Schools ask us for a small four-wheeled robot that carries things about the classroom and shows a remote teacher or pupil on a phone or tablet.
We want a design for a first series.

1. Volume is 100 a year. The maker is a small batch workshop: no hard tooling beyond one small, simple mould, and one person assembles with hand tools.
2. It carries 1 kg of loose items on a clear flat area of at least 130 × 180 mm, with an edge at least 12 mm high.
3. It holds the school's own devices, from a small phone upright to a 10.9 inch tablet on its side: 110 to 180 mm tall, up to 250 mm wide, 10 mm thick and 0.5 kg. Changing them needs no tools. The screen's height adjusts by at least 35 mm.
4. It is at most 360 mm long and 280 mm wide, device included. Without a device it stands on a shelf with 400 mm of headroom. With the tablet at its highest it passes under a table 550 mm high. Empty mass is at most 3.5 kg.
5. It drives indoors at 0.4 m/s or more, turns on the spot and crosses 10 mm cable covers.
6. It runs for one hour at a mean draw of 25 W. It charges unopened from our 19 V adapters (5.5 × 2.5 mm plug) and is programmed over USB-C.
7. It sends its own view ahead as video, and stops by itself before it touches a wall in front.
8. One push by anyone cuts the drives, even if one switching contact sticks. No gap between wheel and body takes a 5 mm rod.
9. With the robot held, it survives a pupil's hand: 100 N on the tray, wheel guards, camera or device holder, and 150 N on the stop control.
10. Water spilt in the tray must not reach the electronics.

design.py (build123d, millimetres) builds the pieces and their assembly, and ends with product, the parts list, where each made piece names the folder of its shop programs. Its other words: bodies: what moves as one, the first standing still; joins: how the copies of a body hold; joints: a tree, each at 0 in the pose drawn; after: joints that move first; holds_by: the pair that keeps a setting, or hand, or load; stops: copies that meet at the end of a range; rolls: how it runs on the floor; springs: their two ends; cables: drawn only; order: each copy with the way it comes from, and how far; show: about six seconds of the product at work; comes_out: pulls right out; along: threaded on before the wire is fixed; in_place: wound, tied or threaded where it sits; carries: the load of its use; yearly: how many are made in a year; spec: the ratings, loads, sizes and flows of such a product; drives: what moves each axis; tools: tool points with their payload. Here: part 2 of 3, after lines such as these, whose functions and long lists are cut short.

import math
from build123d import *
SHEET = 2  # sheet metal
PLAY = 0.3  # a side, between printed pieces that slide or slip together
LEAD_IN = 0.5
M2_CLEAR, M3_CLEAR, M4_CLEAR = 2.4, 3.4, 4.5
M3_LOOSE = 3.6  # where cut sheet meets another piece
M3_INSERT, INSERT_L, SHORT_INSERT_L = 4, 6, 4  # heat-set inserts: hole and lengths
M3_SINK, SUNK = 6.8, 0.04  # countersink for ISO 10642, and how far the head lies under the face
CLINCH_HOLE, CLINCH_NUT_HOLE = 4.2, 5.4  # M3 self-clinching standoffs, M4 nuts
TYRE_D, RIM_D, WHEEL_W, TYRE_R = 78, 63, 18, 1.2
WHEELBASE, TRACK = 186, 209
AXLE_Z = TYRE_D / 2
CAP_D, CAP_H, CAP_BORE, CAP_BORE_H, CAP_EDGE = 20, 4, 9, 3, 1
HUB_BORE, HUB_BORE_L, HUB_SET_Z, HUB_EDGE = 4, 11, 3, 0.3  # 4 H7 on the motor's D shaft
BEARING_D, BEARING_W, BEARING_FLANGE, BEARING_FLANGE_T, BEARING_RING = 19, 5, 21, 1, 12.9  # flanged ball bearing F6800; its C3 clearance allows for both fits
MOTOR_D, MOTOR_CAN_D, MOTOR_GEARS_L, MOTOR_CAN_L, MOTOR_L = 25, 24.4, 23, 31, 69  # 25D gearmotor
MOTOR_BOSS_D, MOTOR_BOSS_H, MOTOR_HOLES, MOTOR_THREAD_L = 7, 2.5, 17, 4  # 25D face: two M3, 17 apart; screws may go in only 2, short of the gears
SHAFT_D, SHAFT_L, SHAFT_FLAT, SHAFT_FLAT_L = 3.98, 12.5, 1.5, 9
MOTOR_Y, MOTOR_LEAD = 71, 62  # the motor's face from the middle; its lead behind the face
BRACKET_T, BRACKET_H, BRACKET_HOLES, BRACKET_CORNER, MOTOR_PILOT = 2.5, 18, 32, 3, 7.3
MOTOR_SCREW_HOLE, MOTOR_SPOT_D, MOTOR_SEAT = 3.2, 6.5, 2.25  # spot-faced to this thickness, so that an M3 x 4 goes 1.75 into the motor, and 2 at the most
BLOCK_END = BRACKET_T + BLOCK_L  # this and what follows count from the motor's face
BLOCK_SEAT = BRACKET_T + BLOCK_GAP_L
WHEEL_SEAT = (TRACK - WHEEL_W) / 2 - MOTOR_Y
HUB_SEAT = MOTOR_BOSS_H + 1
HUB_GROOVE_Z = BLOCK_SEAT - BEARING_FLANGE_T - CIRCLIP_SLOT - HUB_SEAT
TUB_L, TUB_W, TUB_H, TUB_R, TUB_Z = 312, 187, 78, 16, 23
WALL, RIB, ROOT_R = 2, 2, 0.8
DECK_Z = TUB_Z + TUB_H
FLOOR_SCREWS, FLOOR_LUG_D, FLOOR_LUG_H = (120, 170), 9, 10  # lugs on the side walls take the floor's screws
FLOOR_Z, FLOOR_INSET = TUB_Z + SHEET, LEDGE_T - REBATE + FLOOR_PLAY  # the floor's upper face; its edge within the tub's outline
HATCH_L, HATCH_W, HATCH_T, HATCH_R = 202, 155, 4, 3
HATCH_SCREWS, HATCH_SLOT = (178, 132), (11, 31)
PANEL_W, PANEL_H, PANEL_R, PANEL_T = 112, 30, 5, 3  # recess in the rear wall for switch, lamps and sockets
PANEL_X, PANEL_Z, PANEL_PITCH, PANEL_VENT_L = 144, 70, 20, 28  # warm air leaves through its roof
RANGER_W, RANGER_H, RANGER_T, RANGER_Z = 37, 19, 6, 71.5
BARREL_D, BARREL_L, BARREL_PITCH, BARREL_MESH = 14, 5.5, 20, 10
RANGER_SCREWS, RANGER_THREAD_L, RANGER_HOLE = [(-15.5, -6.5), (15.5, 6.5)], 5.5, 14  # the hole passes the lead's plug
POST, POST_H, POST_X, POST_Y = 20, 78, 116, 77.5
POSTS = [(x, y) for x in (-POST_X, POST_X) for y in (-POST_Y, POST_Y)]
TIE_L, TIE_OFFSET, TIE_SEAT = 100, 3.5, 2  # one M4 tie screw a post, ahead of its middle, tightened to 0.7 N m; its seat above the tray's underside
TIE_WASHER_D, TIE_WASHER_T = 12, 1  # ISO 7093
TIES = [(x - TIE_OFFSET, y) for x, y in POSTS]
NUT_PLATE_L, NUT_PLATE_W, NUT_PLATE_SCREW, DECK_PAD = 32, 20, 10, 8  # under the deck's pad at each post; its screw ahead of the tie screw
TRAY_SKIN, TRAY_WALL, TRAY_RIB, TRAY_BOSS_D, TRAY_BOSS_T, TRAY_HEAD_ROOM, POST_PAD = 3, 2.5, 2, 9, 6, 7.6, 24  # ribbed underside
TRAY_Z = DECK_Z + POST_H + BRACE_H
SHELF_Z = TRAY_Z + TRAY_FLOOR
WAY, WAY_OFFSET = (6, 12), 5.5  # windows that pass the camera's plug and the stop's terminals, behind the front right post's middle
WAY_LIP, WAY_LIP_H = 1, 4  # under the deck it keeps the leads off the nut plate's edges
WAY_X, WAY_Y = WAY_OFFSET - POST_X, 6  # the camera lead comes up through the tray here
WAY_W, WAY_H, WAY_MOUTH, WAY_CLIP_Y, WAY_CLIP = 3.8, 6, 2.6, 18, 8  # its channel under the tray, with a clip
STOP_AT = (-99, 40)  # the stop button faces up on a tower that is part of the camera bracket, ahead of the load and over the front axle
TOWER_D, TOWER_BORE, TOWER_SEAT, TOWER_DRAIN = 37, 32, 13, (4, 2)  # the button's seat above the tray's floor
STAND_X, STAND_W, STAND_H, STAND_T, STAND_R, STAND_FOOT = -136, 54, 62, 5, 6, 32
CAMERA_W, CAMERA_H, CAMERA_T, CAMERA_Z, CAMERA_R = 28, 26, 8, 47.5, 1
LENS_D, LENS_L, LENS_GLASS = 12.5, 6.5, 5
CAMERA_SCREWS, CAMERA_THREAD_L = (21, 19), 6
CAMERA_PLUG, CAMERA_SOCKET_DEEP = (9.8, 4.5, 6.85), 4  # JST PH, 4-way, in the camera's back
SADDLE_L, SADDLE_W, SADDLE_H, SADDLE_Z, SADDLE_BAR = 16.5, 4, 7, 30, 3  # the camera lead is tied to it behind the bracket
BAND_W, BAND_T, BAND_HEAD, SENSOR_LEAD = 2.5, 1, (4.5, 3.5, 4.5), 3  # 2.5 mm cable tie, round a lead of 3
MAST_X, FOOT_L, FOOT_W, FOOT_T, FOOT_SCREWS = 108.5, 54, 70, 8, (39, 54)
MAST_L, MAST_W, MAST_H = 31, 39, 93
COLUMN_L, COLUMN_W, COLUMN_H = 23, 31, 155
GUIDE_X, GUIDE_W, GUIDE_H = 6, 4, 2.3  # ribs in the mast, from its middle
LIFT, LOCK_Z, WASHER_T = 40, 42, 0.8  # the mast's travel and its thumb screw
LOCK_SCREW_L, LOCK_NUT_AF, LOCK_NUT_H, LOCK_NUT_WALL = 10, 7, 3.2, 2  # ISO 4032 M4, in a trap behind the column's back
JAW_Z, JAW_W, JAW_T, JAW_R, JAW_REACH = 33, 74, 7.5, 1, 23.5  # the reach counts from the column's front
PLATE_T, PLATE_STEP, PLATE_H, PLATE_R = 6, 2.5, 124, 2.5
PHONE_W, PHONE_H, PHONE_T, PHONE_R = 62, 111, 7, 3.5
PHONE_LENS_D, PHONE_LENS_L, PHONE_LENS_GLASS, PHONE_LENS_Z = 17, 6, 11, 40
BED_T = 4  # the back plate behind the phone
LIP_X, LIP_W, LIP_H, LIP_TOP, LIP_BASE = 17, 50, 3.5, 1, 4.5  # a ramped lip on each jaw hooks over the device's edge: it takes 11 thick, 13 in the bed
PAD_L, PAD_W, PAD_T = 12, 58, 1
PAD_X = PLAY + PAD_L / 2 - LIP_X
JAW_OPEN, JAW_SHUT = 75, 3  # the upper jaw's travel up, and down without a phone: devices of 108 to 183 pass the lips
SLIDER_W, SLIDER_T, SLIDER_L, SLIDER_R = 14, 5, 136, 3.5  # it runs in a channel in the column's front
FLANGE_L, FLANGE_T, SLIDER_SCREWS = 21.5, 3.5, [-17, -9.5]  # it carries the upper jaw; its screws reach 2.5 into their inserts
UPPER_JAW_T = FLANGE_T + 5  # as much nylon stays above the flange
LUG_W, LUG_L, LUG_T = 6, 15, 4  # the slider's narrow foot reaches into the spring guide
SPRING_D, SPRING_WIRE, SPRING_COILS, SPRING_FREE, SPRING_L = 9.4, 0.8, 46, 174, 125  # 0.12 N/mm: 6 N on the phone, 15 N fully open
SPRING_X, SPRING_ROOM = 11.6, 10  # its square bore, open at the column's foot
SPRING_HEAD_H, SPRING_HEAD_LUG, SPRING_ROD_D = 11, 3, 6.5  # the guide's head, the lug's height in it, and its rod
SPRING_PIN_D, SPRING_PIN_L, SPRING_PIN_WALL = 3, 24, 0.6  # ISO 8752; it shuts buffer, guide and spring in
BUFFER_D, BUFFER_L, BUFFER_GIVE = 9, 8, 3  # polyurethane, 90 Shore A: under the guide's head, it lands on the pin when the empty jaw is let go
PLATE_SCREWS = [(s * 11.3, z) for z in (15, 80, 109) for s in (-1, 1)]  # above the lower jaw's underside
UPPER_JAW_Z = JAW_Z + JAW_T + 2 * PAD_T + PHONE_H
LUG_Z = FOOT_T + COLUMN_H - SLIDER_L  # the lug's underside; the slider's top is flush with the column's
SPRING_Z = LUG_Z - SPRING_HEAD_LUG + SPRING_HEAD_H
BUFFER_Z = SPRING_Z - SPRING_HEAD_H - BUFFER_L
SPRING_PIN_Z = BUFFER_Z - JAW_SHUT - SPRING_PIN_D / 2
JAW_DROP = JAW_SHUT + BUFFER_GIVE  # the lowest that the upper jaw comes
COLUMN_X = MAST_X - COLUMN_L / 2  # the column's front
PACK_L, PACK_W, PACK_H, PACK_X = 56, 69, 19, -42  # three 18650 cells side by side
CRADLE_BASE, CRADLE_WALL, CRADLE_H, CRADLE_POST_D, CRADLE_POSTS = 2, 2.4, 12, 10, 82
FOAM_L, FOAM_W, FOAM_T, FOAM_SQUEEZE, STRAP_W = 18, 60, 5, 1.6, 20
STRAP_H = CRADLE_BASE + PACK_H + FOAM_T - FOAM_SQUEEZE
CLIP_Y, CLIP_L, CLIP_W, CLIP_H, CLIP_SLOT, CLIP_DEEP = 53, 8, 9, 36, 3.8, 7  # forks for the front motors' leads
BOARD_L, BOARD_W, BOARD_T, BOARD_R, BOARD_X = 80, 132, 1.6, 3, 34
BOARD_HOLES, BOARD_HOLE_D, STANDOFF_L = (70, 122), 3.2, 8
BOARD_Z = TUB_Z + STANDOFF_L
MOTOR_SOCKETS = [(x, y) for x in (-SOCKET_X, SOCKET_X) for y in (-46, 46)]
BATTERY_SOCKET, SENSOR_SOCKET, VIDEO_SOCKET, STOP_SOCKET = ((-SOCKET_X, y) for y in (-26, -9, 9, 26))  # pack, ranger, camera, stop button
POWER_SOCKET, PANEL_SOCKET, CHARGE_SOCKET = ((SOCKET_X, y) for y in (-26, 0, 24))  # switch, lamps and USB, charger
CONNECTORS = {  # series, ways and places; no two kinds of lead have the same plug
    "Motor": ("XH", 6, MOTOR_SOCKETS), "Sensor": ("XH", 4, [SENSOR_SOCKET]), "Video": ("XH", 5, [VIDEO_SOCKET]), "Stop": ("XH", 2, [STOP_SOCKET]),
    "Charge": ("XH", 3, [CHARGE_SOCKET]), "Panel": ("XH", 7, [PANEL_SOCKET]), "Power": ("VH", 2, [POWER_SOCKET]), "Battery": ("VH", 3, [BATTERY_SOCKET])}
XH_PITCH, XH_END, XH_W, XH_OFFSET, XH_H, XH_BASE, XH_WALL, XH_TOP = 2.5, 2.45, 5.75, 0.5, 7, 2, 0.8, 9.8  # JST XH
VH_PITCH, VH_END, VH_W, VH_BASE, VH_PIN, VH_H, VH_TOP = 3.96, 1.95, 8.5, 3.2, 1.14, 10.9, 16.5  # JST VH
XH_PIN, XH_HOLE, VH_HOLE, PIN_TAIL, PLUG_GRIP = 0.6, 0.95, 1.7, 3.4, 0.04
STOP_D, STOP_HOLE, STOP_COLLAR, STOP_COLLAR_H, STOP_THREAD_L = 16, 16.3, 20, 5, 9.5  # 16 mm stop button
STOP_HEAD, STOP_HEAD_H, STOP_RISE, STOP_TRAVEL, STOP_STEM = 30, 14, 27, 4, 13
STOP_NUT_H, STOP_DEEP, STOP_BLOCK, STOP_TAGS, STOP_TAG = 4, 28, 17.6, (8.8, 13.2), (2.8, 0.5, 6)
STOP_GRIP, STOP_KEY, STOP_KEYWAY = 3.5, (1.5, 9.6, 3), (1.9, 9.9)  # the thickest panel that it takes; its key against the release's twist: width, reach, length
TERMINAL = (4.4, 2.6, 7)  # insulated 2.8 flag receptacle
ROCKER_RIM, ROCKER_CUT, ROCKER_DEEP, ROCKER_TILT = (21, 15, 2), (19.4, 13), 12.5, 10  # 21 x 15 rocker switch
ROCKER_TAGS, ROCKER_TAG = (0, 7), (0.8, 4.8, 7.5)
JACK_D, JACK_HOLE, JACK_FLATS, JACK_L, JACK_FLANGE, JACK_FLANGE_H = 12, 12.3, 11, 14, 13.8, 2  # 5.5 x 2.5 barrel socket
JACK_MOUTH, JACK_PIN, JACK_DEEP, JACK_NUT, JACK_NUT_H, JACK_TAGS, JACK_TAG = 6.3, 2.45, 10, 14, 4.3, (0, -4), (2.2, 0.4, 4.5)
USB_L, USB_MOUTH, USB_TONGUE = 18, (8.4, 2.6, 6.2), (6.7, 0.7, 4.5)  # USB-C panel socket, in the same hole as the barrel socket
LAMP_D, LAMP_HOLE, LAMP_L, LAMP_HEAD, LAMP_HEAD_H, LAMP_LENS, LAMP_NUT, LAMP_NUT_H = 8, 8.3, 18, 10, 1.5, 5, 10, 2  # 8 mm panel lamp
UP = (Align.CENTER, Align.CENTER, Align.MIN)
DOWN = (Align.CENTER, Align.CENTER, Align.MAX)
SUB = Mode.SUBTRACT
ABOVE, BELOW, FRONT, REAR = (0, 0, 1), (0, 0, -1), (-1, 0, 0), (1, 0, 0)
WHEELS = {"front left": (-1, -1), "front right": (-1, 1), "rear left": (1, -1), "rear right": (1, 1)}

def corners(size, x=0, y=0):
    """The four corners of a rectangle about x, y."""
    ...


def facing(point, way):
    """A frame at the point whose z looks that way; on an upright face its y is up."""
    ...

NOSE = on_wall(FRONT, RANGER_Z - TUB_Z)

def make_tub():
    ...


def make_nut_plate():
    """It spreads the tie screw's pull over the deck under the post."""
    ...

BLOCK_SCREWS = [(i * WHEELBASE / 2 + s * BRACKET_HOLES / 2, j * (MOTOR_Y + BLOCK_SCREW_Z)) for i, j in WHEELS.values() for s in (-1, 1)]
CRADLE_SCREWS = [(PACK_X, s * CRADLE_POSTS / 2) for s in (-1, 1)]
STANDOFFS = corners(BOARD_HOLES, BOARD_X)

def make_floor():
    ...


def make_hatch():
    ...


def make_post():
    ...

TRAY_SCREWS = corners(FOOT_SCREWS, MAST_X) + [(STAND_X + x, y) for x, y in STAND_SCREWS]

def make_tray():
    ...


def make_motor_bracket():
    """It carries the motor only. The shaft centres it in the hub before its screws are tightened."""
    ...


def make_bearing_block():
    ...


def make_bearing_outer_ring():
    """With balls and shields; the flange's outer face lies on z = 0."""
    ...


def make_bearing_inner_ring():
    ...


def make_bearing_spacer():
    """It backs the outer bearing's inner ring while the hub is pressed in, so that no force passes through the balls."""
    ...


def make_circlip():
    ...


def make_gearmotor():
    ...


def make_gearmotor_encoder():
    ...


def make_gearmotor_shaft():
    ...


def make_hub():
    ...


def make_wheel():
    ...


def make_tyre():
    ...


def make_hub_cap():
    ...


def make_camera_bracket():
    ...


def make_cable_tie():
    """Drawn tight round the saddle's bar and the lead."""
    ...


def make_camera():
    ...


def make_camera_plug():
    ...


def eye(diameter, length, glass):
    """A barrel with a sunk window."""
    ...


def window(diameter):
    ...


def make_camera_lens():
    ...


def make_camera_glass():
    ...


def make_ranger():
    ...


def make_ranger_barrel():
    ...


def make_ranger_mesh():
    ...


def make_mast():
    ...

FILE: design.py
def make_column():
    """Its front lies on x = 0."""
    lug = LUG_Z - FOOT_T
    front = (Align.MIN, Align.CENTER, Align.MIN)
    with BuildPart() as column:
        Box(COLUMN_L, COLUMN_W, COLUMN_H, align=front)
        chamfer(column.edges().group_by(Axis.Z)[0], 2 * LEAD_IN)
        with Locations((COLUMN_L / 2 + GUIDE_X, 0)), GridLocations(0, COLUMN_W, 1, 2):
            Box(GUIDE_W + 2 * PLAY, 2 * GUIDE_H, MAST_H - FOOT_T + 2 * PLAY, align=UP, mode=SUB)
        with Locations((0, 0, lug - JAW_DROP - 1)):  # the slider's channel, and a slit for its lug that is narrower than the spring
            Box(SLIDER_T + 2 * PLAY, SLIDER_W + 2 * PLAY, COLUMN_H, align=front, mode=SUB)
            Box(SPRING_X, LUG_W + 2 * PLAY, JAW_DROP + JAW_OPEN + LUG_T + SLIDER_R + 2, align=front, mode=SUB)
        with Locations((SPRING_X, 0)):  # the spring's bore, with a lead-in; the guide's rod stops on its roof
            Box(SPRING_ROOM, SPRING_ROOM, SPRING_Z + SPRING_L - FOOT_T, align=UP, mode=SUB)
        chamfer(column.faces().sort_by(Axis.Z)[0].inner_wires()[0].edges(), LEAD_IN)
        with Locations(Location((SPRING_X, 0, SPRING_PIN_Z - FOOT_T), (90, 0, 0))):
            Cylinder(SPRING_PIN_D / 2, COLUMN_W, mode=SUB)
        with Locations(*[Location((0, y, JAW_Z + z - FOOT_T), (0, 90, 0)) for y, z in PLATE_SCREWS]):
            Cylinder(M3_INSERT / 2, INSERT_L, align=UP, mode=SUB)
            Cylinder(M3_CLEAR / 2, INSERT_L + 2, align=UP, mode=SUB)
        back = Plane(facing((COLUMN_L, 0, LOCK_Z - FOOT_T), REAR))
        with BuildSketch(back.offset(-LOCK_NUT_WALL)):  # the nut's trap, open to the left side
            RegularPolygon((LOCK_NUT_AF + PLAY) / 2, 6, major_radius=False)
            Rectangle(COLUMN_W, LOCK_NUT_AF + PLAY, align=(Align.MAX, Align.CENTER))
        extrude(amount=-LOCK_NUT_H - PLAY, mode=SUB)
        with Locations(back):
            Hole(M4_CLEAR / 2, COLUMN_L - SPRING_X)
    return column.part


def jaw_outline(gap):
    """A jaw from above: it stands before the back plate and reaches into the phone's bed."""
    with BuildSketch() as sketch:
        with Locations((-JAW_REACH, 0)):
            Rectangle(JAW_REACH - PLATE_T - gap, JAW_W, align=(Align.MIN, Align.CENTER))
            fillet(sketch.vertices().group_by(Axis.X)[0], JAW_R)
            Rectangle(JAW_REACH - BED_T - gap, PHONE_W + 2 * (PLAY - gap), align=(Align.MIN, Align.CENTER))
    return sketch.sketch


def jaw_lip(base, way):
    """On the jaw's face at that height, pointing up (1) or down (-1): square towards the device, a ramp in front."""
    with BuildPart() as lip:
        with BuildSketch(Plane.XZ):
            Polygon((-LIP_X, base), (-LIP_X, base + way * LIP_H), (-LIP_X - LIP_TOP, base + way * LIP_H), (-LIP_X - LIP_BASE, base), align=None)
        extrude(amount=LIP_W / 2, both=True)
    return lip.part


def make_back_plate():
    """With the lower jaw; its back lies on x = 0."""
    back = (Align.MAX, Align.CENTER, Align.MIN)
    with BuildPart() as plate:
        with Locations((0, 0, PLATE_STEP)):
            Box(PLATE_T, JAW_W, PLATE_H, align=back)
        fillet(plate.edges().filter_by(Axis.Z).group_by(Axis.X)[0], PLATE_R)
        with Locations((-BED_T, 0, PLATE_STEP)):
            Box(PLATE_T, PHONE_W + 2 * PLAY, PLATE_H, align=back, mode=SUB)
        extrude(jaw_outline(0), amount=JAW_T)
        add(jaw_lip(JAW_T, 1))
        with Locations((0, 0, UPPER_JAW_Z - JAW_Z - JAW_DROP - SLIDER_R)):  # the slider's flange comes through here
            Box(PLATE_T, SLIDER_W + 2 * PLAY, PLATE_H, align=back, mode=SUB)
        with Locations(*[Location((-BED_T, y, z), (0, -90, 0)) for y, z in PLATE_SCREWS]):
            CounterSinkHole(M3_CLEAR / 2, M3_SINK / 2, BED_T, 90)
    return plate.part


def make_upper_jaw():
    with BuildPart() as jaw:
        extrude(jaw_outline(PLAY), amount=UPPER_JAW_T)
        add(jaw_lip(0, -1))
        with Locations((0, 0, FLANGE_T)):  # the slider's flange lies flush
            Box(FLANGE_L + PLAY, SLIDER_W + 2 * PLAY, FLANGE_T + LIP_H, align=(Align.MAX, Align.CENTER, Align.MAX), mode=SUB)
        with Locations(*[(x, 0, FLANGE_T) for x in SLIDER_SCREWS]):
            Cylinder(M3_INSERT / 2, SHORT_INSERT_L, align=UP, mode=SUB)
            Cylinder(M3_CLEAR / 2, SHORT_INSERT_L + PLAY / 2, align=UP, mode=SUB)
    return jaw.part


SLIDER_FOOT = LUG_Z - UPPER_JAW_Z
SLIDER_BACK = PLAY + SLIDER_T
SLIDER_OUTLINE = [(PLAY, SLIDER_FOOT), (LUG_L, SLIDER_FOOT), (LUG_L, SLIDER_FOOT + LUG_T), (SLIDER_BACK, SLIDER_FOOT + LUG_T), (SLIDER_BACK, SLIDER_FOOT + SLIDER_L),
                  (PLAY, SLIDER_FOOT + SLIDER_L), (PLAY, FLANGE_T), (-FLANGE_L, FLANGE_T), (-FLANGE_L, 0), (PLAY, 0)]


def make_jaw_slider():
    """In the upper jaw's frame: a bar with a flange forward for the jaw and a lug backward for the spring."""
    with BuildPart() as slider:
        with BuildSketch(Plane.XZ) as section:
            Polygon(*SLIDER_OUTLINE, align=None)
            for corner in ((SLIDER_BACK, SLIDER_FOOT + LUG_T), (PLAY, FLANGE_T), (PLAY, 0)):
                fillet(section.vertices().sort_by_distance(corner)[0], SLIDER_R)
        extrude(amount=SLIDER_W / 2, both=True)
        with Locations((SLIDER_BACK, 0, SLIDER_FOOT)), GridLocations(0, SLIDER_W, 1, 2):
            Box(LUG_L, SLIDER_W - LUG_W, LUG_T + SLIDER_R, align=(Align.MIN, Align.CENTER, Align.MIN), mode=SUB)
        with Locations(*[Location((x, 0, 0), (180, 0, 0)) for x in SLIDER_SCREWS]):
            CounterSinkHole(M3_CLEAR / 2, M3_SINK / 2, FLANGE_T, 90)
    return slider.part


def make_spring_guide():
    """The spring stands on z = 0. The rod keeps it straight while it is pushed into the column."""
    side = SPRING_ROOM - 2 * PLAY
    with BuildPart() as guide:
        Box(side, side, SPRING_HEAD_H, align=DOWN)
        chamfer(guide.edges().filter_by(Axis.Z), LEAD_IN)
        Cylinder(SPRING_ROD_D / 2, SPRING_L - JAW_OPEN, align=UP)
        chamfer(guide.edges().sort_by(Axis.Z)[-1], 2 * LEAD_IN)
        roof = LUG_Z + LUG_T - SPRING_Z
        with Locations((0, 0, roof)):  # window for the slider's lug, eased at its mouth for the lug's root
            Box(side, LUG_W + 2 * PLAY, LUG_T + PLAY, align=DOWN, mode=SUB)
        chamfer(guide.edges().filter_by(Axis.Y).sort_by_distance((-side / 2, 0, roof))[0], SLIDER_R / 2)
    return guide.part


def make_jaw_buffer():
    with BuildPart() as buffer:
        Cylinder(BUFFER_D / 2, BUFFER_L, align=UP)
    return buffer.part


def make_spring_pin():
    with BuildPart() as pin:
        Cylinder(SPRING_PIN_D / 2, SPRING_PIN_L)
        chamfer(pin.edges().filter_by(GeomType.CIRCLE), SPRING_PIN_WALL / 2)
        Hole(SPRING_PIN_D / 2 - SPRING_PIN_WALL)
        Box(0.4, SPRING_PIN_D, SPRING_PIN_L, align=(Align.CENTER, Align.MAX, Align.CENTER), mode=SUB)
    return pin.part


def make_jaw_spring():
    with BuildPart() as spring:
        Cylinder(SPRING_D / 2, SPRING_L, align=UP)
        Hole(SPRING_D / 2 - SPRING_WIRE)
    return spring.part


def make_jaw_pad():
    with BuildPart() as pad:
        with BuildSketch():
            RectangleRounded(PAD_L, PAD_W, 1)
        extrude(amount=PAD_T)
    return pad.part


def make_phone():
    """It lies on z = 0, its length along y."""
    with BuildPart() as phone:
        Box(PHONE_W, PHONE_H, PHONE_T, align=UP)
        fillet(phone.edges().filter_by(Axis.Y).group_by(Axis.Z)[-1], PHONE_R)
    return phone.part


def make_phone_lens():
    return eye(PHONE_LENS_D, PHONE_LENS_L, PHONE_LENS_GLASS)


def make_phone_glass():
    return window(PHONE_LENS_GLASS)


def make_thumb_screw():
    """DIN 464 M4 x 10."""
    with BuildPart() as screw:
        with Locations((0, 0, 6)):
            Cylinder(8, 3.5, align=UP)
        chamfer(screw.edges().filter_by(GeomType.CIRCLE), 0.4)
        with Locations((0, 0, 6)), PolarLocations(8, 46):
            Box(0.6, 0.6, 3.5, rotation=(0, 0, 45), align=UP, mode=SUB)
        Cylinder(4, 6, align=UP)
        Cylinder(2, LOCK_SCREW_L, align=DOWN)
        chamfer(screw.edges().sort_by(Axis.Z)[0], 0.4)
    return screw.part


# ---------------------------------------------------------------- Supply and control
def make_battery():
    with BuildPart() as pack:
        Box(PACK_L, PACK_W, PACK_H, align=UP)
        fillet(pack.edges().filter_by(Axis.Y), PACK_H / 2 - 1)
    return pack.part


def make_battery_cradle():
    room = (PACK_L + 2 * PLAY, PACK_W + 2 * PLAY)
    with BuildPart() as cradle:
        with BuildSketch():
            RectangleRounded(room[0] + 2 * CRADLE_WALL, room[1] + 2 * CRADLE_WALL, CRADLE_WALL)
        extrude(amount=CRADLE_H)
        Box(CLIP_L, 2 * CLIP_Y, 2 * CRADLE_BASE, align=UP)
        with GridLocations(0, CRADLE_POSTS, 1, 2):
            Cylinder(CRADLE_POST_D / 2, STRAP_H, align=UP)
        with GridLocations(0, 2 * CLIP_Y, 1, 2):
            Box(CLIP_L, CLIP_W, CLIP_H, align=UP)
        with BuildSketch(Plane.YZ):
            with Locations((0, CLIP_H)), GridLocations(2 * CLIP_Y, 0, 2, 1):
                SlotOverall(2 * CLIP_DEEP, CLIP_SLOT, rotation=90)
        extrude(amount=CLIP_L, both=True, mode=SUB)
        with Locations((0, 0, CRADLE_BASE)):
            Box(*room, STRAP_H, align=UP, mode=SUB)
        chamfer(cradle.edges().filter_by(lambda e: abs(e.center().Z - CRADLE_H) < 0.01 and abs(e.center().X) < room[0] / 2 + 0.1 and abs(e.center().Y) < room[1] / 2 + 0.1), LEAD_IN)
        with GridLocations(0, CRADLE_POSTS, 1, 2):  # an insert goes in at each end
            Cylinder(M3_INSERT / 2, STRAP_H, align=UP, mode=SUB)
    return cradle.part


def make_battery_strap():
    with BuildPart() as strap:
        with BuildSketch():
            RectangleRounded(STRAP_W, CRADLE_POSTS + CRADLE_POST_D + 2, BRACKET_CORNER)
            with GridLocations(0, CRADLE_POSTS, 1, 2):
                Circle(M3_LOOSE / 2, mode=SUB)
        extrude(amount=SHEET)
    return strap.part


def make_battery_pad():
    with BuildPart() as pad:
        with BuildSketch():
            RectangleRounded(FOAM_L, FOAM_W, 1)
        extrude(amount=FOAM_T)
    return pad.part


def make_main_board():
    with BuildPart() as board:
        with BuildSketch():
            RectangleRounded(BOARD_L, BOARD_W, BOARD_R)
            with GridLocations(*BOARD_HOLES, 2, 2):
                Circle(BOARD_HOLE_D / 2, mode=SUB)
            for series, ways, spots in CONNECTORS.values():
                pitch, hole = (XH_PITCH, XH_HOLE) if series == "XH" else (VH_PITCH, VH_HOLE)
                with Locations(*spots), GridLocations(0, pitch, 1, ways):
                    Circle(hole / 2, mode=SUB)
        extrude(amount=BOARD_T)
    return board.part


def xh_socket(ways):
    """JST XH header; the row of pins lies along x, and two slots key the plug."""
    row = (ways - 1) * XH_PITCH
    with BuildPart() as socket:
        with Locations((0, -XH_OFFSET, 0)):
            Box(row + 2 * XH_END, XH_W, XH_H, align=UP)
        with Locations((0, -XH_OFFSET, XH_BASE)):
            Box(row + 2 * (XH_END - XH_WALL), XH_W - 2 * XH_WALL, XH_H, align=UP, mode=SUB)
        with Locations((0, XH_W / 2 - XH_OFFSET, XH_BASE)), GridLocations(row, 0, 2, 1):
            Box(1.2, 2 * XH_WALL, XH_H, align=UP, mode=SUB)
        with GridLocations(XH_PITCH, 0, ways, 1):
            Box(XH_PIN, XH_PIN, PIN_TAIL, align=DOWN)
    return socket.part


def xh_plug(ways):
    row = (ways - 1) * XH_PITCH
    with BuildPart() as plug:
        with Locations((0, -XH_OFFSET, XH_BASE)):
            Box(row + 2 * (XH_END - XH_WALL), XH_W - 2 * XH_WALL + PLUG_GRIP, XH_TOP - XH_BASE, align=UP)
        with Locations((0, XH_W / 2 - XH_OFFSET - XH_WALL, XH_BASE)), GridLocations(row, 0, 2, 1):
            Box(1, 2 * XH_WALL, XH_TOP - XH_BASE, align=UP)
        with Locations((0, -XH_OFFSET, XH_TOP)):  # finger grip
            Box(row + 2 * XH_END, XH_W - 2 * XH_WALL, 1, align=DOWN)
    return plug.part


def vh_socket(ways):
    """JST VH header, with its keying wall at +y."""
    row = (ways - 1) * VH_PITCH
    with BuildPart() as socket:
        with Locations((0, -XH_OFFSET, 0)):
            Box(row + 2 * VH_END, VH_W, VH_BASE, align=UP)
        with Locations((0, VH_W / 2 - XH_OFFSET, 0)):
            Box(row + VH_PIN, 1.5, VH_H - 1.5, align=(Align.CENTER, Align.MAX, Align.MIN))
        with Locations((0, 0, -PIN_TAIL)), GridLocations(VH_PITCH, 0, ways, 1):
            Box(VH_PIN, VH_PIN, PIN_TAIL + VH_H, align=UP)
    return socket.part


def vh_plug(ways):
    row = (ways - 1) * VH_PITCH
    with BuildPart() as plug:
        with Locations((0, -VH_W / 2 - XH_OFFSET, VH_BASE)):
            Box(row + 2 * VH_END, VH_W - 1.6, VH_TOP - VH_BASE, align=(Align.CENTER, Align.MIN, Align.MIN))
        with GridLocations(VH_PITCH, 0, ways, 1):
            Box(VH_PIN - PLUG_GRIP, VH_PIN - PLUG_GRIP, VH_H + 1, align=UP, mode=SUB)
    return plug.part


def socket_for(lead_name):
    series, ways, _ = CONNECTORS[lead_name]
    return xh_socket(ways) if series == "XH" else vh_socket(ways)


def plug_for(lead_name):
    series, ways, _ = CONNECTORS[lead_name]
    return xh_plug(ways) if series == "XH" else vh_plug(ways)


def make_motor_socket():
    return socket_for("Motor")


def make_motor_plug():
    return plug_for("Motor")


def make_sensor_socket():
    return socket_for("Sensor")


def make_sensor_plug():
    return plug_for("Sensor")


def make_video_socket():
    return socket_for("Video")


def make_video_plug():
    return plug_for("Video")


def make_stop_socket():
    return socket_for("Stop")


def make_stop_plug():
    return plug_for("Stop")


def make_charge_socket():
    return socket_for("Charge")


def make_charge_plug():
    return plug_for("Charge")


def make_panel_socket():
    return socket_for("Panel")


def make_panel_plug():
    return plug_for("Panel")


def make_power_socket():
    return socket_for("Power")


def make_power_plug():
    return plug_for("Power")


def make_battery_socket():
    return socket_for("Battery")


def make_battery_plug():
    return plug_for("Battery")


def make_stop_body():
    with BuildPart() as body:
        Cylinder(STOP_COLLAR / 2, STOP_COLLAR_H, align=UP)
        fillet(body.edges().sort_by(Axis.Z)[-1], 1.2)
        Cylinder(STOP_D / 2, STOP_THREAD_L, align=DOWN)
        Box(*STOP_KEY, align=(Align.CENTER, Align.MIN, Align.MAX), rotation=(0, 0, -90))
        with Locations((0, 0, STOP_COLLAR_H)):
            Cylinder(STOP_STEM / 2 + 0.1, STOP_TRAVEL + 3, align=DOWN, mode=SUB)
    return body.part


def make_stop_head():
    with BuildPart() as head:
        with Locations((0, 0, STOP_RISE)):
            Cylinder(STOP_HEAD / 2, STOP_HEAD_H, align=DOWN)
        fillet(head.edges().sort_by(Axis.Z)[-1], STOP_HEAD_H / 2)
        fillet(head.edges().sort_by(Axis.Z)[0], 1.5)
        with Locations((0, 0, STOP_COLLAR_H - 3)):
            Cylinder(STOP_STEM / 2, STOP_HEAD_H, align=UP)
    return head.part


def make_stop_nut():
    with BuildPart() as nut:
        with BuildSketch(Plane.XY.offset(-STOP_GRIP)):
            Circle(STOP_COLLAR / 2)
            Circle(STOP_D / 2, mode=SUB)
            with PolarLocations(STOP_COLLAR / 2, 12):
                Circle(1, mode=SUB)
        extrude(amount=-STOP_NUT_H)
    return nut.part


def make_stop_contacts():
    with BuildPart() as contacts:
        with Locations((0, 0, -STOP_THREAD_L)):
            Box(STOP_COLLAR, STOP_COLLAR, 6, align=DOWN)
            fillet(contacts.edges().filter_by(Axis.Z), 2)
            Box(STOP_BLOCK, STOP_BLOCK, STOP_DEEP - STOP_THREAD_L, align=DOWN)
        with Locations((0, 0, -STOP_DEEP)), GridLocations(*STOP_TAGS, 2, 2):
            Box(*STOP_TAG, align=DOWN)
    return contacts.part


def make_stop_terminal():
    """Its mouth lies on z = 0."""
    with BuildPart() as terminal:
        Box(*TERMINAL, align=DOWN)
        Box(STOP_TAG[0], STOP_TAG[1] - PLUG_GRIP, STOP_TAG[2], align=DOWN, mode=SUB)
    return terminal.part


def make_power_switch():
    end = ROCKER_CUT[0] / 2 - 0.2
    with BuildPart() as housing:
        Box(*ROCKER_RIM, align=UP)
        fillet(housing.edges().filter_by(Axis.Z), 1)
        chamfer(housing.edges().group_by(Axis.Z)[-1], 0.5)
        Box(2 * end, ROCKER_CUT[1] - 0.3, ROCKER_DEEP, align=DOWN)
        with BuildSketch(Plane.XZ):  # snap wedges
            Polygon((end, -PANEL_T), (end, -8), (end + 0.7, -PANEL_T - 0.1), align=None)
            mirror(about=Plane.YZ)
        extrude(amount=3, both=True)
        with Locations((0, 0, -4.6)):
            Box(ROCKER_CUT[0] - 2.5, ROCKER_CUT[1] - 1.7, ROCKER_DEEP, align=UP, mode=SUB)
        with Locations((0, 0, 1)):
            Cylinder(0.65, ROCKER_CUT[1] - 0.8, rotation=(90, 0, 0), mode=SUB)
        with Locations(*[(x, 0, -ROCKER_DEEP) for x in ROCKER_TAGS]):
            Box(*ROCKER_TAG, align=DOWN)
    return housing.part


def make_power_rocker():
    r = ROCKER_CUT[0] / 2 - 1.4
    rise = 1.3 + r * math.tan(math.radians(ROCKER_TILT))
    with BuildPart() as rocker:
        with BuildSketch(Plane.XZ):
            Circle(r)
            Polygon((0, 1.3), (-r, rise), (-r, -2), (r, -2), (r, rise), align=None, rotation=ROCKER_TILT, mode=Mode.INTERSECT)
        extrude(amount=ROCKER_CUT[1] / 2 - 1, both=True)
        Cylinder(0.6, ROCKER_CUT[1] - 0.9, rotation=(90, 0, 0))
    return rocker.part


def socket_barrel(length):
    """A panel socket's M12 body with two flats, and its flange."""
    with BuildPart() as barrel:
        Cylinder(JACK_D / 2, length, align=DOWN)
        Box(JACK_D, JACK_FLATS, 2 * length, mode=Mode.INTERSECT)
        Cylinder(JACK_FLANGE / 2, JACK_FLANGE_H, align=UP)
        chamfer(barrel.edges().group_by(Axis.Z)[-1], 0.5)
    return barrel.part


def make_charge_jack():
    with BuildPart() as jack:
        add(socket_barrel(JACK_L))
        with Locations((0, 0, JACK_FLANGE_H)):
            Cylinder(JACK_MOUTH / 2, JACK_DEEP, align=DOWN, mode=SUB)
        with Locations((0, 0, JACK_FLANGE_H - 1)):
            Cylinder(JACK_PIN / 2, JACK_DEEP, align=DOWN)
        with Locations(*[(0, y, -JACK_L) for y in JACK_TAGS]):
            Box(*JACK_TAG, align=DOWN)
    return jack.part


def make_usb_port():
    with BuildPart() as port:
        add(socket_barrel(USB_L))
        with BuildSketch(Plane.XY.offset(JACK_FLANGE_H)):
            SlotOverall(*USB_MOUTH[:2])
        extrude(amount=-USB_MOUTH[2], mode=SUB)
        with Locations((0, 0, JACK_FLANGE_H - USB_MOUTH[2])):
            Box(*USB_TONGUE, align=UP)
    return port.part

def make_lamp_bezel():
    with BuildPart() as bezel:
        Cylinder(LAMP_HEAD / 2, LAMP_HEAD_H, align=UP)
        chamfer(bezel.edges().sort_by(Axis.Z)[-1], 0.5)
        Cylinder(LAMP_D / 2, LAMP_L, align=DOWN)
        Cylinder(LAMP_LENS / 2, LAMP_HEAD_H, align=UP, mode=SUB)
    return bezel.part


def make_lamp_lens():
    with BuildPart() as lens:
        Cylinder(LAMP_LENS / 2, LAMP_HEAD_H + 1, align=UP)
        fillet(lens.edges().sort_by(Axis.Z)[-1], 0.9)
    return lens.part


def nut(across, bore, height, seat=0):
    """It stands on z = seat; a negative height hangs down."""
    with BuildPart() as part:
        with BuildSketch(Plane.XY.offset(seat)):
            RegularPolygon(across / 2, 6, major_radius=False)
            Circle(bore / 2, mode=SUB)
        extrude(amount=height)
    return part.part


def make_lamp_nut():
    return nut(LAMP_NUT, LAMP_D, -LAMP_NUT_H, -PANEL_T)


def make_usb_port_nut():
    return nut(JACK_NUT, JACK_D, -LAMP_NUT_H, -PANEL_T)


def make_charge_jack_nut():
    return nut(JACK_NUT, JACK_D, -JACK_NUT_H, -PANEL_T)


# ---------------------------------------------------------------- Standard fasteners
def screw(d, length, head, key):
    """head: the head's half section from the axis at its top, round to the shank; key: the hexagon socket across flats."""
    top = head[0][1]
    with BuildPart() as part:
        with BuildSketch(Plane.XZ):
            Polygon((0, -length), (0.39 * d, -length), (d / 2, 0.11 * d - length), *reversed(head), align=None)
        revolve(axis=Axis.Z)
        with BuildSketch(Plane.XY.offset(top)):
            RegularPolygon(key / 2, 6, major_radius=False)
        extrude(amount=-0.4 * d, mode=SUB)
    return part.part


def cap_screw(d, length):
    """ISO 4762."""
    r, key = {2: (1.9, 1.5), 3: (2.75, 2.5), 4: (3.5, 3)}[d]
    return screw(d, length, [(0, d), (r - 0.1 * d, d), (r, 0.9 * d), (r, 0), (d / 2, 0)], key)


def button_screw(d, length):
    """ISO 7380."""
    r, k, key = 0.95 * d, 0.55 * d, {3: 2, 4: 2.5}[d]
    with BuildPart() as part:
        with BuildSketch(Plane.XZ):
            with BuildLine():
                Polyline((0.4 * d, k), (0, k), (0, -length), (0.39 * d, -length), (d / 2, 0.11 * d - length), (d / 2, 0), (r, 0), (r, 0.15 * k))
                RadiusArc((0.4 * d, k), (r, 0.15 * k), 1.2 * d)
            make_face()
        revolve(axis=Axis.Z)
        with BuildSketch(Plane.XY.offset(k)):
            RegularPolygon(key / 2, 6, major_radius=False)
        extrude(amount=-0.35 * d, mode=SUB)
    return part.part


def sunk_screw(length):
    """ISO 10642 M3."""
    return screw(3, length, [(0, 0), (3.36, 0), (1.5, -1.86)], 2)


def ring(outer, bore, low, high):
    with BuildPart() as part:
        with BuildSketch(Plane.XY.offset(low)):
            Circle(outer / 2)
            Circle(bore / 2, mode=SUB)
        extrude(amount=high - low)
    return part.part


def make_tie_screw():
    return cap_screw(4, TIE_L)


def make_wheel_screw():
    return button_screw(4, 12)


def make_motor_screw():
    return button_screw(3, 4)


def make_bracket_screw():
    return cap_screw(3, 8)


def make_chassis_screw():
    return button_screw(3, 8)


def make_tray_screw():
    return button_screw(3, 10)


def make_sunk_screw():
    return sunk_screw(10)


def make_jaw_screw():
    return sunk_screw(6)


def make_camera_screw():
    return cap_screw(2, 10)


def make_ranger_screw():
    return cap_screw(2, 6)


def make_set_screw():
    return screw(3, 4, [(0, 0), (1.5, 0)], 1.5)


def make_insert():
    return ring(M3_INSERT, 3, -INSERT_L, 0)


def make_short_insert():
    return ring(M3_INSERT, 3, -SHORT_INSERT_L, 0)


def make_lock_nut():
    return nut(LOCK_NUT_AF, 4, LOCK_NUT_H)


def make_tie_washer():
    return ring(TIE_WASHER_D, 4.3, 0, TIE_WASHER_T)


def make_standoff():
    return ring(CLINCH_HOLE, 3, 0, STANDOFF_L)


def make_lock_washer():
    return ring(9, 4.3, 0, WASHER_T)


def make_clinch_nut():
    with BuildPart() as part:
        Cylinder(3.95, 2, align=UP)
        Cylinder(CLINCH_NUT_HOLE / 2, 0.9, align=DOWN)
        Hole(2)
    return part.part


# ---------------------------------------------------------------- Places
TUB = Pos(0, 0, TUB_Z)
DRIVES = [facing((i * WHEELBASE / 2, j * MOTOR_Y, AXLE_Z), (0, j, 0)) for i, j in WHEELS.values()]
RANGER, BEHIND_WALL = TUB * NOSE, Location((0, 0, -WALL), (180, 0, 0))
CAMERA = facing((STAND_X, 0, SHELF_Z + CAMERA_Z), FRONT)
STOP = Location((*STOP_AT, SHELF_Z + TOWER_SEAT), (0, 0, 90))
SWITCH, POWER_LAMP, USB, CHARGE_LAMP, JACK = (facing((PANEL_X, n * PANEL_PITCH, PANEL_Z), REAR) for n in range(-2, 3))
LAMPS = [POWER_LAMP, CHARGE_LAMP]
TERMINALS = [STOP * Pos(x, y, -STOP_DEEP) for x, y in corners(STOP_TAGS)]
BEARINGS = [d * seat for d in DRIVES for seat in (Location((0, 0, BLOCK_SEAT - BEARING_FLANGE_T), (180, 0, 0)), Pos(0, 0, BLOCK_END + BEARING_FLANGE_T))]
NUT_PLATE_Z = DECK_Z - DECK_PAD - SHEET
PHONE = facing((COLUMN_X - BED_T, 0, SHELF_Z + UPPER_JAW_Z - PAD_T - PHONE_H / 2), FRONT)
PHONE_LENS = PHONE * Pos(0, PHONE_LENS_Z - PHONE_H / 2, PHONE_T)
UPPER_JAW = Pos(COLUMN_X, 0, SHELF_Z + UPPER_JAW_Z)
LOCK = facing((MAST_X + MAST_L / 2, 0, SHELF_Z + LOCK_Z), REAR)
SPRING_FOOT = (COLUMN_X + SPRING_X, 0, SHELF_Z + SPRING_Z)


def on_board(spot):
    """A socket's frame: the row of pins lies along the board's edge, the keyed side inward."""
    return Location((BOARD_X + spot[0], spot[1], BOARD_Z + BOARD_T), (0, 0, math.copysign(90, spot[0])))


if __name__ == "__main__":
    bracket, motor, encoder, shaft = make_motor_bracket(), make_gearmotor(), make_gearmotor_encoder(), make_gearmotor_shaft()
    block, outer_ring, inner_ring, circlip = make_bearing_block(), make_bearing_outer_ring(), make_bearing_inner_ring(), make_circlip()
    hub, spacer, wheel, tyre, cap, post, pad = make_hub(), make_bearing_spacer(), make_wheel(), make_tyre(), make_hub_cap(), make_post(), make_jaw_pad()
    barrel, mesh, clinch, standoff = make_ranger_barrel(), make_ranger_mesh(), make_clinch_nut(), make_standoff()
    insert, short_insert, nut_plate, tie_washer = make_insert(), make_short_insert(), make_nut_plate(), make_tie_washer()
    tie_screw, wheel_screw, motor_screw, set_screw = make_tie_screw(), make_wheel_screw(), make_motor_screw(), make_set_screw()
    chassis_screw, tray_screw, sunk, jaw_screw = make_chassis_screw(), make_tray_screw(), make_sunk_screw(), make_jaw_screw()
    bracket_screw, camera_screw, ranger_screw = make_bracket_screw(), make_camera_screw(), make_ranger_screw()
    motor_socket, motor_plug, terminal = make_motor_socket(), make_motor_plug(), make_stop_terminal()
    bezel, lamp_lens, lamp_nut = make_lamp_bezel(), make_lamp_lens(), make_lamp_nut()
    assembly = Compound(children=[
        TUB * make_floor(),  # Floor-1
        TUB * make_tub(),  # Tub-1
        Pos(0, 0, DECK_Z) * make_hatch(),  # Hatch-1
        *[Pos(x, y, DECK_Z) * post for x, y in POSTS],  # Post
        Pos(0, 0, TRAY_Z) * make_tray(),  # Tray-1
        *[Pos(x, y, TRAY_Z + TIE_SEAT) * tie_washer for x, y in TIES],  # Tie washer
        *[Pos(x, y, TRAY_Z + TIE_SEAT + TIE_WASHER_T) * tie_screw for x, y in TIES],  # Tie screw
        *[Pos(x, y, NUT_PLATE_Z) * nut_plate for x, y in TIES],  # Nut plate
        *[facing((x, y, NUT_PLATE_Z), BELOW) * clinch for x, y in TIES],  # Clinch nut
        *[d * block for d in DRIVES],  # Bearing block
        *[b * outer_ring for b in BEARINGS],  # Bearing outer ring
        *[b * inner_ring for b in BEARINGS],  # Bearing inner ring
        *[d * Pos(0, 0, BLOCK_SEAT - BEARING_FLANGE_T + BEARING_W) * spacer for d in DRIVES],  # Bearing spacer
        *[d * Pos(0, 0, HUB_SEAT + HUB_GROOVE_Z) * circlip for d in DRIVES],  # Circlip
        *[d * bracket for d in DRIVES],  # Motor bracket
        *[d * motor for d in DRIVES],  # Gearmotor
        *[d * Pos(0, 0, -MOTOR_GEARS_L - MOTOR_CAN_L) * encoder for d in DRIVES],  # Gearmotor encoder
        *[d * shaft for d in DRIVES],  # Gearmotor shaft
        *[d * Pos(i * MOTOR_HOLES / 2, 0, MOTOR_SEAT) * motor_screw for d in DRIVES for i in (-1, 1)],  # Motor screw
        *[d * Pos(0, 0, HUB_SEAT) * hub for d in DRIVES],  # Hub
        *[d * Location((0, SHAFT_FLAT + 4, HUB_SEAT + HUB_SET_Z), (-90, 0, 0)) * set_screw for d in DRIVES],  # Set screw
        *[d * Pos(0, 0, WHEEL_SEAT) * wheel for d in DRIVES],  # Wheel
        *[d * Pos(0, 0, WHEEL_SEAT) * tyre for d in DRIVES],  # Tyre
        *[d * Pos(0, 0, WHEEL_SEAT + WHEEL_W) * cap for d in DRIVES],  # Hub cap
        *[d * Pos(0, 0, WHEEL_SEAT + WHEEL_W + CAP_H - CAP_BORE_H) * wheel_screw for d in DRIVES],  # Wheel screw
        *[Pos(x, y, TUB_Z) * standoff for x, y in STANDOFFS],  # Standoff
        *[d * facing((i * BRACKET_HOLES / 2, 0, 0), BELOW) * bracket_screw for d in DRIVES for i in (-1, 1)],  # Bracket screw
        *[facing((x, y, TUB_Z), BELOW) * chassis_screw for x, y in CRADLE_SCREWS],  # Chassis screw
        *[Pos(x, y, FLOOR_Z + STRAP_H + SHEET) * chassis_screw for x, y in CRADLE_SCREWS],  # Chassis screw
        *[Pos(x, y, BOARD_Z + BOARD_T) * chassis_screw for x, y in STANDOFFS],  # Chassis screw
        *[facing((x, y, TUB_Z), BELOW) * chassis_screw for x, y in corners(FLOOR_SCREWS)],  # Chassis screw
        *[facing((x, y, TUB_Z), BELOW) * chassis_screw for x, y in BLOCK_SCREWS],  # Chassis screw
        *[facing((x - NUT_PLATE_SCREW, y, NUT_PLATE_Z), BELOW) * chassis_screw for x, y in TIES],  # Chassis screw
        *[facing((x, y, FLOOR_Z), BELOW) * insert for x, y in CRADLE_SCREWS],  # Insert
        *[Pos(x, y, FLOOR_Z + STRAP_H) * insert for x, y in CRADLE_SCREWS],  # Insert
        *[Pos(x, y, DECK_Z) * insert for x, y in corners(HATCH_SCREWS)],  # Insert
        *[facing((x, y, SHELF_Z), BELOW) * insert for x, y in TRAY_SCREWS[:4]],  # Insert
        *[facing((COLUMN_X, y, SHELF_Z + JAW_Z + z), FRONT) * insert for y, z in PLATE_SCREWS],  # Insert
        *[facing((x, y, FLOOR_Z), BELOW) * insert for x, y in corners(FLOOR_SCREWS)],  # Insert
        *[facing((x, y, SHELF_Z), BELOW) * short_insert for x, y in TRAY_SCREWS[4:]],  # Short insert
        *[UPPER_JAW * facing((x, 0, FLANGE_T), BELOW) * short_insert for x in SLIDER_SCREWS],  # Short insert
        *[facing((x - NUT_PLATE_SCREW, y, NUT_PLATE_Z + SHEET), BELOW) * short_insert for x, y in TIES],  # Short insert
        *[Pos(x, y, DECK_Z + HATCH_T - SUNK) * sunk for x, y in corners(HATCH_SCREWS)],  # Sunk screw
        *[facing((COLUMN_X - BED_T + SUNK, y, SHELF_Z + JAW_Z + z), FRONT) * sunk for y, z in PLATE_SCREWS],  # Sunk screw
        *[facing((x, y, SHELF_Z - TRAY_BOSS_T), BELOW) * tray_screw for x, y in TRAY_SCREWS],  # Tray screw
        Pos(PACK_X, 0, FLOOR_Z) * make_battery_cradle(),  # Battery cradle-1
        Pos(PACK_X, 0, FLOOR_Z + CRADLE_BASE) * make_battery(),  # Battery-1
        Pos(PACK_X, 0, FLOOR_Z + STRAP_H) * make_battery_strap(),  # Battery strap-1
        Pos(PACK_X, 0, FLOOR_Z + STRAP_H - FOAM_T) * make_battery_pad(),  # Battery pad-1
        Pos(BOARD_X, 0, BOARD_Z) * make_main_board(),  # Main board-1
        *[on_board(s) * motor_socket for s in MOTOR_SOCKETS],  # Motor socket
        *[on_board(s) * motor_plug for s in MOTOR_SOCKETS],  # Motor plug
        on_board(SENSOR_SOCKET) * make_sensor_socket(),  # Sensor socket-1
        on_board(SENSOR_SOCKET) * make_sensor_plug(),  # Sensor plug-1
        on_board(VIDEO_SOCKET) * make_video_socket(),  # Video socket-1
        on_board(VIDEO_SOCKET) * make_video_plug(),  # Video plug-1
        on_board(STOP_SOCKET) * make_stop_socket(),  # Stop socket-1
        on_board(STOP_SOCKET) * make_stop_plug(),  # Stop plug-1
        on_board(CHARGE_SOCKET) * make_charge_socket(),  # Charge socket-1
        on_board(CHARGE_SOCKET) * make_charge_plug(),  # Charge plug-1
        on_board(PANEL_SOCKET) * make_panel_socket(),  # Panel socket-1
        on_board(PANEL_SOCKET) * make_panel_plug(),  # Panel plug-1
        on_board(POWER_SOCKET) * make_power_socket(),  # Power socket-1
        on_board(POWER_SOCKET) * make_power_plug(),  # Power plug-1
        on_board(BATTERY_SOCKET) * make_battery_socket(),  # Battery socket-1
        on_board(BATTERY_SOCKET) * make_battery_plug(),  # Battery plug-1
        STOP * make_stop_body(),  # Stop body-1
        STOP * make_stop_head(),  # Stop head-1
        STOP * make_stop_nut(),  # Stop nut-1
        STOP * make_stop_contacts(),  # Stop contacts-1
        *[t * terminal for t in TERMINALS],  # Stop terminal
        SWITCH * make_power_switch(),  # Power switch-1
        SWITCH * Pos(0, 0, 1) * make_power_rocker(),  # Power rocker-1
        JACK * make_charge_jack(),  # Charge jack-1
        JACK * make_charge_jack_nut(),  # Charge jack nut-1
        USB * make_usb_port(),  # USB port-1
        USB * make_usb_port_nut(),  # USB port nut-1
        *[lamp * bezel for lamp in LAMPS],  # Lamp bezel
        *[lamp * lamp_lens for lamp in LAMPS],  # Lamp lens
        *[lamp * lamp_nut for lamp in LAMPS],  # Lamp nut
        RANGER * make_ranger(),  # Ranger-1
        *[RANGER * Pos(i * BARREL_PITCH / 2, 0, RANGER_T) * barrel for i in (-1, 1)],  # Ranger barrel
        *[RANGER * Pos(i * BARREL_PITCH / 2, 0, RANGER_T + BARREL_L - 1.5) * mesh for i in (-1, 1)],  # Ranger mesh
        *[RANGER * Pos(p) * BEHIND_WALL * ranger_screw for p in RANGER_SCREWS],  # Ranger screw
        Pos(STAND_X, 0, SHELF_Z) * make_camera_bracket(),  # Camera bracket-1
        Pos(STAND_X + SADDLE_L, 0, SHELF_Z + SADDLE_Z) * make_cable_tie(),  # Cable tie-1
        CAMERA * make_camera(),  # Camera-1
        CAMERA * Pos(0, 0, CAMERA_SOCKET_DEEP) * make_camera_plug(),  # Camera plug-1
        CAMERA * Pos(0, 0, CAMERA_T) * make_camera_lens(),  # Camera lens-1
        CAMERA * Pos(0, 0, CAMERA_T + LENS_L - 1.5) * make_camera_glass(),  # Camera glass-1
        *[facing((STAND_X + STAND_T, y, z), REAR) * camera_screw for y, z in corners(CAMERA_SCREWS, 0, SHELF_Z + CAMERA_Z)],  # Camera screw
        Pos(MAST_X, 0, SHELF_Z) * make_mast(),  # Mast-1
        Pos(COLUMN_X, 0, SHELF_Z + FOOT_T) * make_column(),  # Column-1
        facing((COLUMN_X + COLUMN_L - LOCK_NUT_WALL, 0, SHELF_Z + LOCK_Z), FRONT) * make_lock_nut(),  # Lock nut-1
        LOCK * make_lock_washer(),  # Lock washer-1
        LOCK * Pos(0, 0, WASHER_T) * make_thumb_screw(),  # Thumb screw-1
        Pos(COLUMN_X, 0, SHELF_Z + JAW_Z) * make_back_plate(),  # Back plate-1
        UPPER_JAW * make_upper_jaw(),  # Upper jaw-1
        UPPER_JAW * make_jaw_slider(),  # Jaw slider-1
        *[UPPER_JAW * facing((x, 0, SUNK), BELOW) * jaw_screw for x in SLIDER_SCREWS],  # Jaw screw
        Pos(SPRING_FOOT) * make_jaw_spring(),  # Jaw spring-1
        Pos(SPRING_FOOT) * make_spring_guide(),  # Spring guide-1
        Pos(COLUMN_X + SPRING_X, 0, SHELF_Z + BUFFER_Z) * make_jaw_buffer(),  # Jaw buffer-1
        facing((COLUMN_X + SPRING_X, 0, SHELF_Z + SPRING_PIN_Z), (0, -1, 0)) * make_spring_pin(),  # Spring pin-1
        *[Pos(COLUMN_X + PAD_X, 0, SHELF_Z + z) * pad for z in (JAW_Z + JAW_T, UPPER_JAW_Z - PAD_T)],  # Jaw pad
        PHONE * make_phone(),  # Phone-1
        PHONE_LENS * make_phone_lens(),  # Phone lens-1
        PHONE_LENS * Pos(0, 0, PHONE_LENS_L - 1.5) * make_phone_glass(),  # Phone glass-1
    ])


def named(name, *numbers):
    return [f"{name}-{n}" for n in numbers]


def run(name, first, last):
    return named(name, *range(first, last + 1))


def made(folder, material, finish, **more):
    return {"folder": folder, "material": material, "finish": finish, **more}


def unit(name, material, finish, grams, **more):
    return {"bought": name, "material": material, "finish": finish, "grams": grams, **more}


def thread(d, pitch, start, end, male=False):
    return {"male": male, "d": d, "pitch": pitch, "from": list(start), "to": list(end)}


def put(copies, way=None, travel=30):
    copies = [copies] if isinstance(copies, str) else copies
    return {"put": copies, "from": list(way), "travel": travel} if way else {"put": copies}


def group(name, *steps):
    return {"group": name, "steps": list(steps)}


def spot(place, x=0, y=0, z=0):
    return [round(v, 2) for v in (place * Pos(x, y, z)).position]


def lead(d, finish, *points):
    return {"d": d, "finish": finish, "through": [["frame", list(p), list(way)] for p, way in points]}


def pin(socket, way=0, series="XH"):
    """Where a wire enters its plug, so many pitches from the middle."""
    pitch, top = (XH_PITCH, XH_TOP) if series == "XH" else (VH_PITCH, VH_TOP)
    return spot(on_board(socket), way * pitch, -XH_OFFSET, top)


def motor_lead(n):
    (i, j), d = list(WHEELS.values())[n], DRIVES[n]
    start, end = spot(d, 0, MOTOR_CAN_D / 2, -MOTOR_LEAD), pin(MOTOR_SOCKETS[n])
    if i > 0:
        way = [([(start[0] + end[0]) / 2, (start[1] + end[1]) / 2, 64], (end[0] - start[0], end[1] - start[1], 0))]
    else:  # through the cradle's fork
        level = FLOOR_Z + CLIP_H - CLIP_DEEP + CLIP_SLOT / 2 + 0.1
        way = [([-82, j * 32, 66], (0.6, j, 0)), *[([PACK_X + s * CLIP_L, j * CLIP_Y, level], REAR) for s in (-1, 1)], ([-14, j * 50, level + 3], (1, -j * 0.3, 0))]
    return lead(3.5, "dark grey rubber", (start, ABOVE), *way, (end, BELOW))


def panel_wire(d, finish, tag, end):
    """From behind the rear panel, over the motors' leads, to its plug."""
    return lead(d, finish, (tag, FRONT), ([88, end[1], PANEL_Z + 2], FRONT), (end, BELOW))


def battery_wire(d, finish, way):
    end = pin(BATTERY_SOCKET, way, "VH")
    start = [PACK_X + 19, end[1], FLOOR_Z + CRADLE_BASE + PACK_H]
    return lead(d, finish, (start, ABOVE), ([(start[0] + end[0]) / 2, end[1], 62], REAR), (end, BELOW))


def terminal_mouth(n):
    """Where the wire leaves a flag terminal."""
    return spot(TERMINALS[n], 0, math.copysign(TERMINAL[1] / 2, n % 2 - 0.5), 1 - TERMINAL[2])


def stop_wire(n):
    """From a terminal into the camera lead's channel, along that to the post, down the post, and over the battery to the board."""
    start, side = terminal_mouth(2 * n + 1), (n - 0.5) * 1.6
    x, down, level = WAY_X + side, POST_Y - 4.5, TRAY_Z + 1.4
    return lead(1.3, "orange rubber", (start, (-1, 0.4, 0.3)), ([x, start[1] + 6, start[2] + 2], (0, 1, 0.4)), ([x, down - 10, level], (0, 1, 0)), ([x, down - 4.5, level], (0, 1, 0)),
                ([x, down, level - 4.5], BELOW), ([x, down, NUT_PLATE_Z - WAY_LIP_H], BELOW), ([-96, 62 + side, 74 + side], (1, -0.6, 0)), ([-20, 30 + side, 68], (1, -0.3, 0)),
                (pin(STOP_SOCKET, 0.5 - n), BELOW))


def camera_lead():
    """From the camera's back past the saddle, through the tray, along its channel, down the post, and over the battery to the board."""
    level, down, behind = TRAY_Z + WAY_H - WAY_W / 2, POST_Y + 3, WAY_X + (WAY[0] - WAY_W) / 2
    return lead(SENSOR_LEAD, "black rubber", (spot(CAMERA, z=CAMERA_SOCKET_DEEP - CAMERA_PLUG[2]), REAR), ([STAND_X + STAND_T + 2, 0, SHELF_Z + CAMERA_Z], REAR),
                *[([STAND_X + SADDLE_L + SENSOR_LEAD / 2, 0, SHELF_Z + SADDLE_Z + s * SADDLE_H / 2], BELOW) for s in (1, -1)], ([WAY_X, WAY_Y - 4, SHELF_Z + 6], BELOW),
                ([WAY_X, WAY_Y + 8, level], (0, 1, 0)), ([WAY_X, down - 10, level], (0, 1, 0)), ([behind, down, level - 10], BELOW), ([WAY_X, down, NUT_PLATE_Z - WAY_LIP_H], BELOW),
                ([-96, 72, 77], (1, -0.8, 0)), ([-60, 36, 79], (1, -0.9, 0)), ([-20, 13, 70], (1, -0.3, -0.2)), (pin(VIDEO_SOCKET), BELOW))


GREY, LIGHT, DARK = "#9a9ea6 plastic", "#c6c7c8 plastic", "#48494b plastic"
GEARMOTOR = "gear motor 25 mm, 12 V, 75:1, 130 rpm, 0.35 N m, with 48-count encoder"
CAMERA_UNIT = "cased Wi-Fi camera module 28 x 26, 5 V 1.5 W, with lens"
RANGER_UNIT = "cased ultrasonic ranger 37 x 19, 40 kHz, 5 V 15 mA"
PHONE_UNIT = "small phone 111 x 62 with wide-angle lens"
STOP_UNIT = "latching mushroom stop button for a 16 mm hole with keyway, 2 NC contacts, 5 A"
SWITCH_UNIT = "snap-in rocker switch KCD1, 1-pole, 10 A"
JACK_UNIT = "panel barrel socket DC-022, 5.5 x 2.5, 24 V 5 A"
USB_UNIT = "panel USB-C socket, M12, with its 5k1 resistors and a screened data lead"
LAMP_UNIT = "panel indicator lamp 8 mm, bare LED, green, 2 V 5 mA"
BEARING_UNIT = "flanged ball bearing F6800ZZ C3, 10 x 19 x 5"
AMPS = {"XH": 3, "VH": 10}
SOCKETS = [c for name, (_, _, spots) in CONNECTORS.items() for c in run(f"{name} socket", 1, len(spots))]
PLUGS = [c.replace("socket", "plug") for c in SOCKETS]
INSERTS = {"Battery cradle-1": run("Insert", 1, 4), "Tub-1": run("Insert", 5, 8) + run("Insert", 19, 22) + run("Short insert", 5, 8), "Mast-1": run("Insert", 9, 12),
           "Column-1": run("Insert", 13, 18), "Camera bracket-1": run("Short insert", 1, 2), "Upper jaw-1": run("Short insert", 3, 4)}
PHONE_COPIES = ["Phone-1", "Phone lens-1", "Phone glass-1"]
OUT, IN = ([(0, s * j, 0) for _, j in WHEELS.values()] for s in (1, -1))

product = {
    "name": "Four-wheeled classroom robot with tablet mount",
    "yearly": 100,
    "pieces": {
        "Tub": made("tub", "PA12", LIGHT),
        "Floor": made("floor", "aluminium 5052-H32", "aluminium"),
        "Hatch": made("hatch", "PETG", GREY),
        "Post": made("post", "aluminium 6063-T6", "#9a9ea6 anodised aluminium"),
        "Tray": made("tray", "PA12", GREY),
        "Nut plate": made("nut_plate", "aluminium 5052-H32", "aluminium"),
        "Bearing block": made("bearing_block", "aluminium 6061-T6", "aluminium"),
        "Bearing spacer": made("bearing_spacer", "aluminium 6061-T6", "aluminium"),
        "Motor bracket": made("motor_bracket", "aluminium 5052-H32", "aluminium"),
        "Hub": made("hub", "brass C360", "brass"),
        "Wheel": made("wheel", "PETG", GREY),
        "Tyre": made("tyre", "rubber NR", "#48494b rubber"),
        "Hub cap": made("hub_cap", "aluminium 6061-T6", "#66737e anodised aluminium"),
        "Battery cradle": made("battery_cradle", "PETG", GREY),
        "Battery strap": made("battery_strap", "aluminium 5052-H32", "aluminium"),
        "Battery pad": made("battery_pad", "foam", "black foam"),
        "Main board": made("main_board", "FR4", "green"),
        "Camera bracket": made("camera_bracket", "PA12", GREY),
        "Mast": made("mast", "PA12", GREY),
        "Column": made("column", "PA12", "#5c6872 plastic"),
        "Back plate": made("back_plate", "PA12", DARK),
        "Upper jaw": made("upper_jaw", "PA12", DARK),
        "Jaw slider": made("jaw_slider", "aluminium 6061-T6", "#5c6872 anodised aluminium"),
        "Jaw spring": made("jaw_spring", "stainless spring steel 301", "stainless steel"),
        "Spring guide": made("spring_guide", "PA12", GREY),
        "Jaw buffer": made("jaw_buffer", "TPU", "black rubber"),
        "Jaw pad": made("jaw_pad", "rubber EPDM", "#758491 rubber"),
        "Gearmotor": unit(GEARMOTOR, "steel", "zinc steel", 94, threads=[thread(3, 0.5, (x, 0, 0), (x, 0, -MOTOR_THREAD_L)) for x in (-MOTOR_HOLES / 2, MOTOR_HOLES / 2)]),
        "Gearmotor encoder": unit(GEARMOTOR, "ABS", "black plastic", 8),
        "Gearmotor shaft": unit(GEARMOTOR, "steel", "steel", 2),
        "Bearing outer ring": unit(BEARING_UNIT, "bearing steel 100Cr6", "steel", 4.2),
        "Bearing inner ring": unit(BEARING_UNIT, "bearing steel 100Cr6", "steel", 1.9),
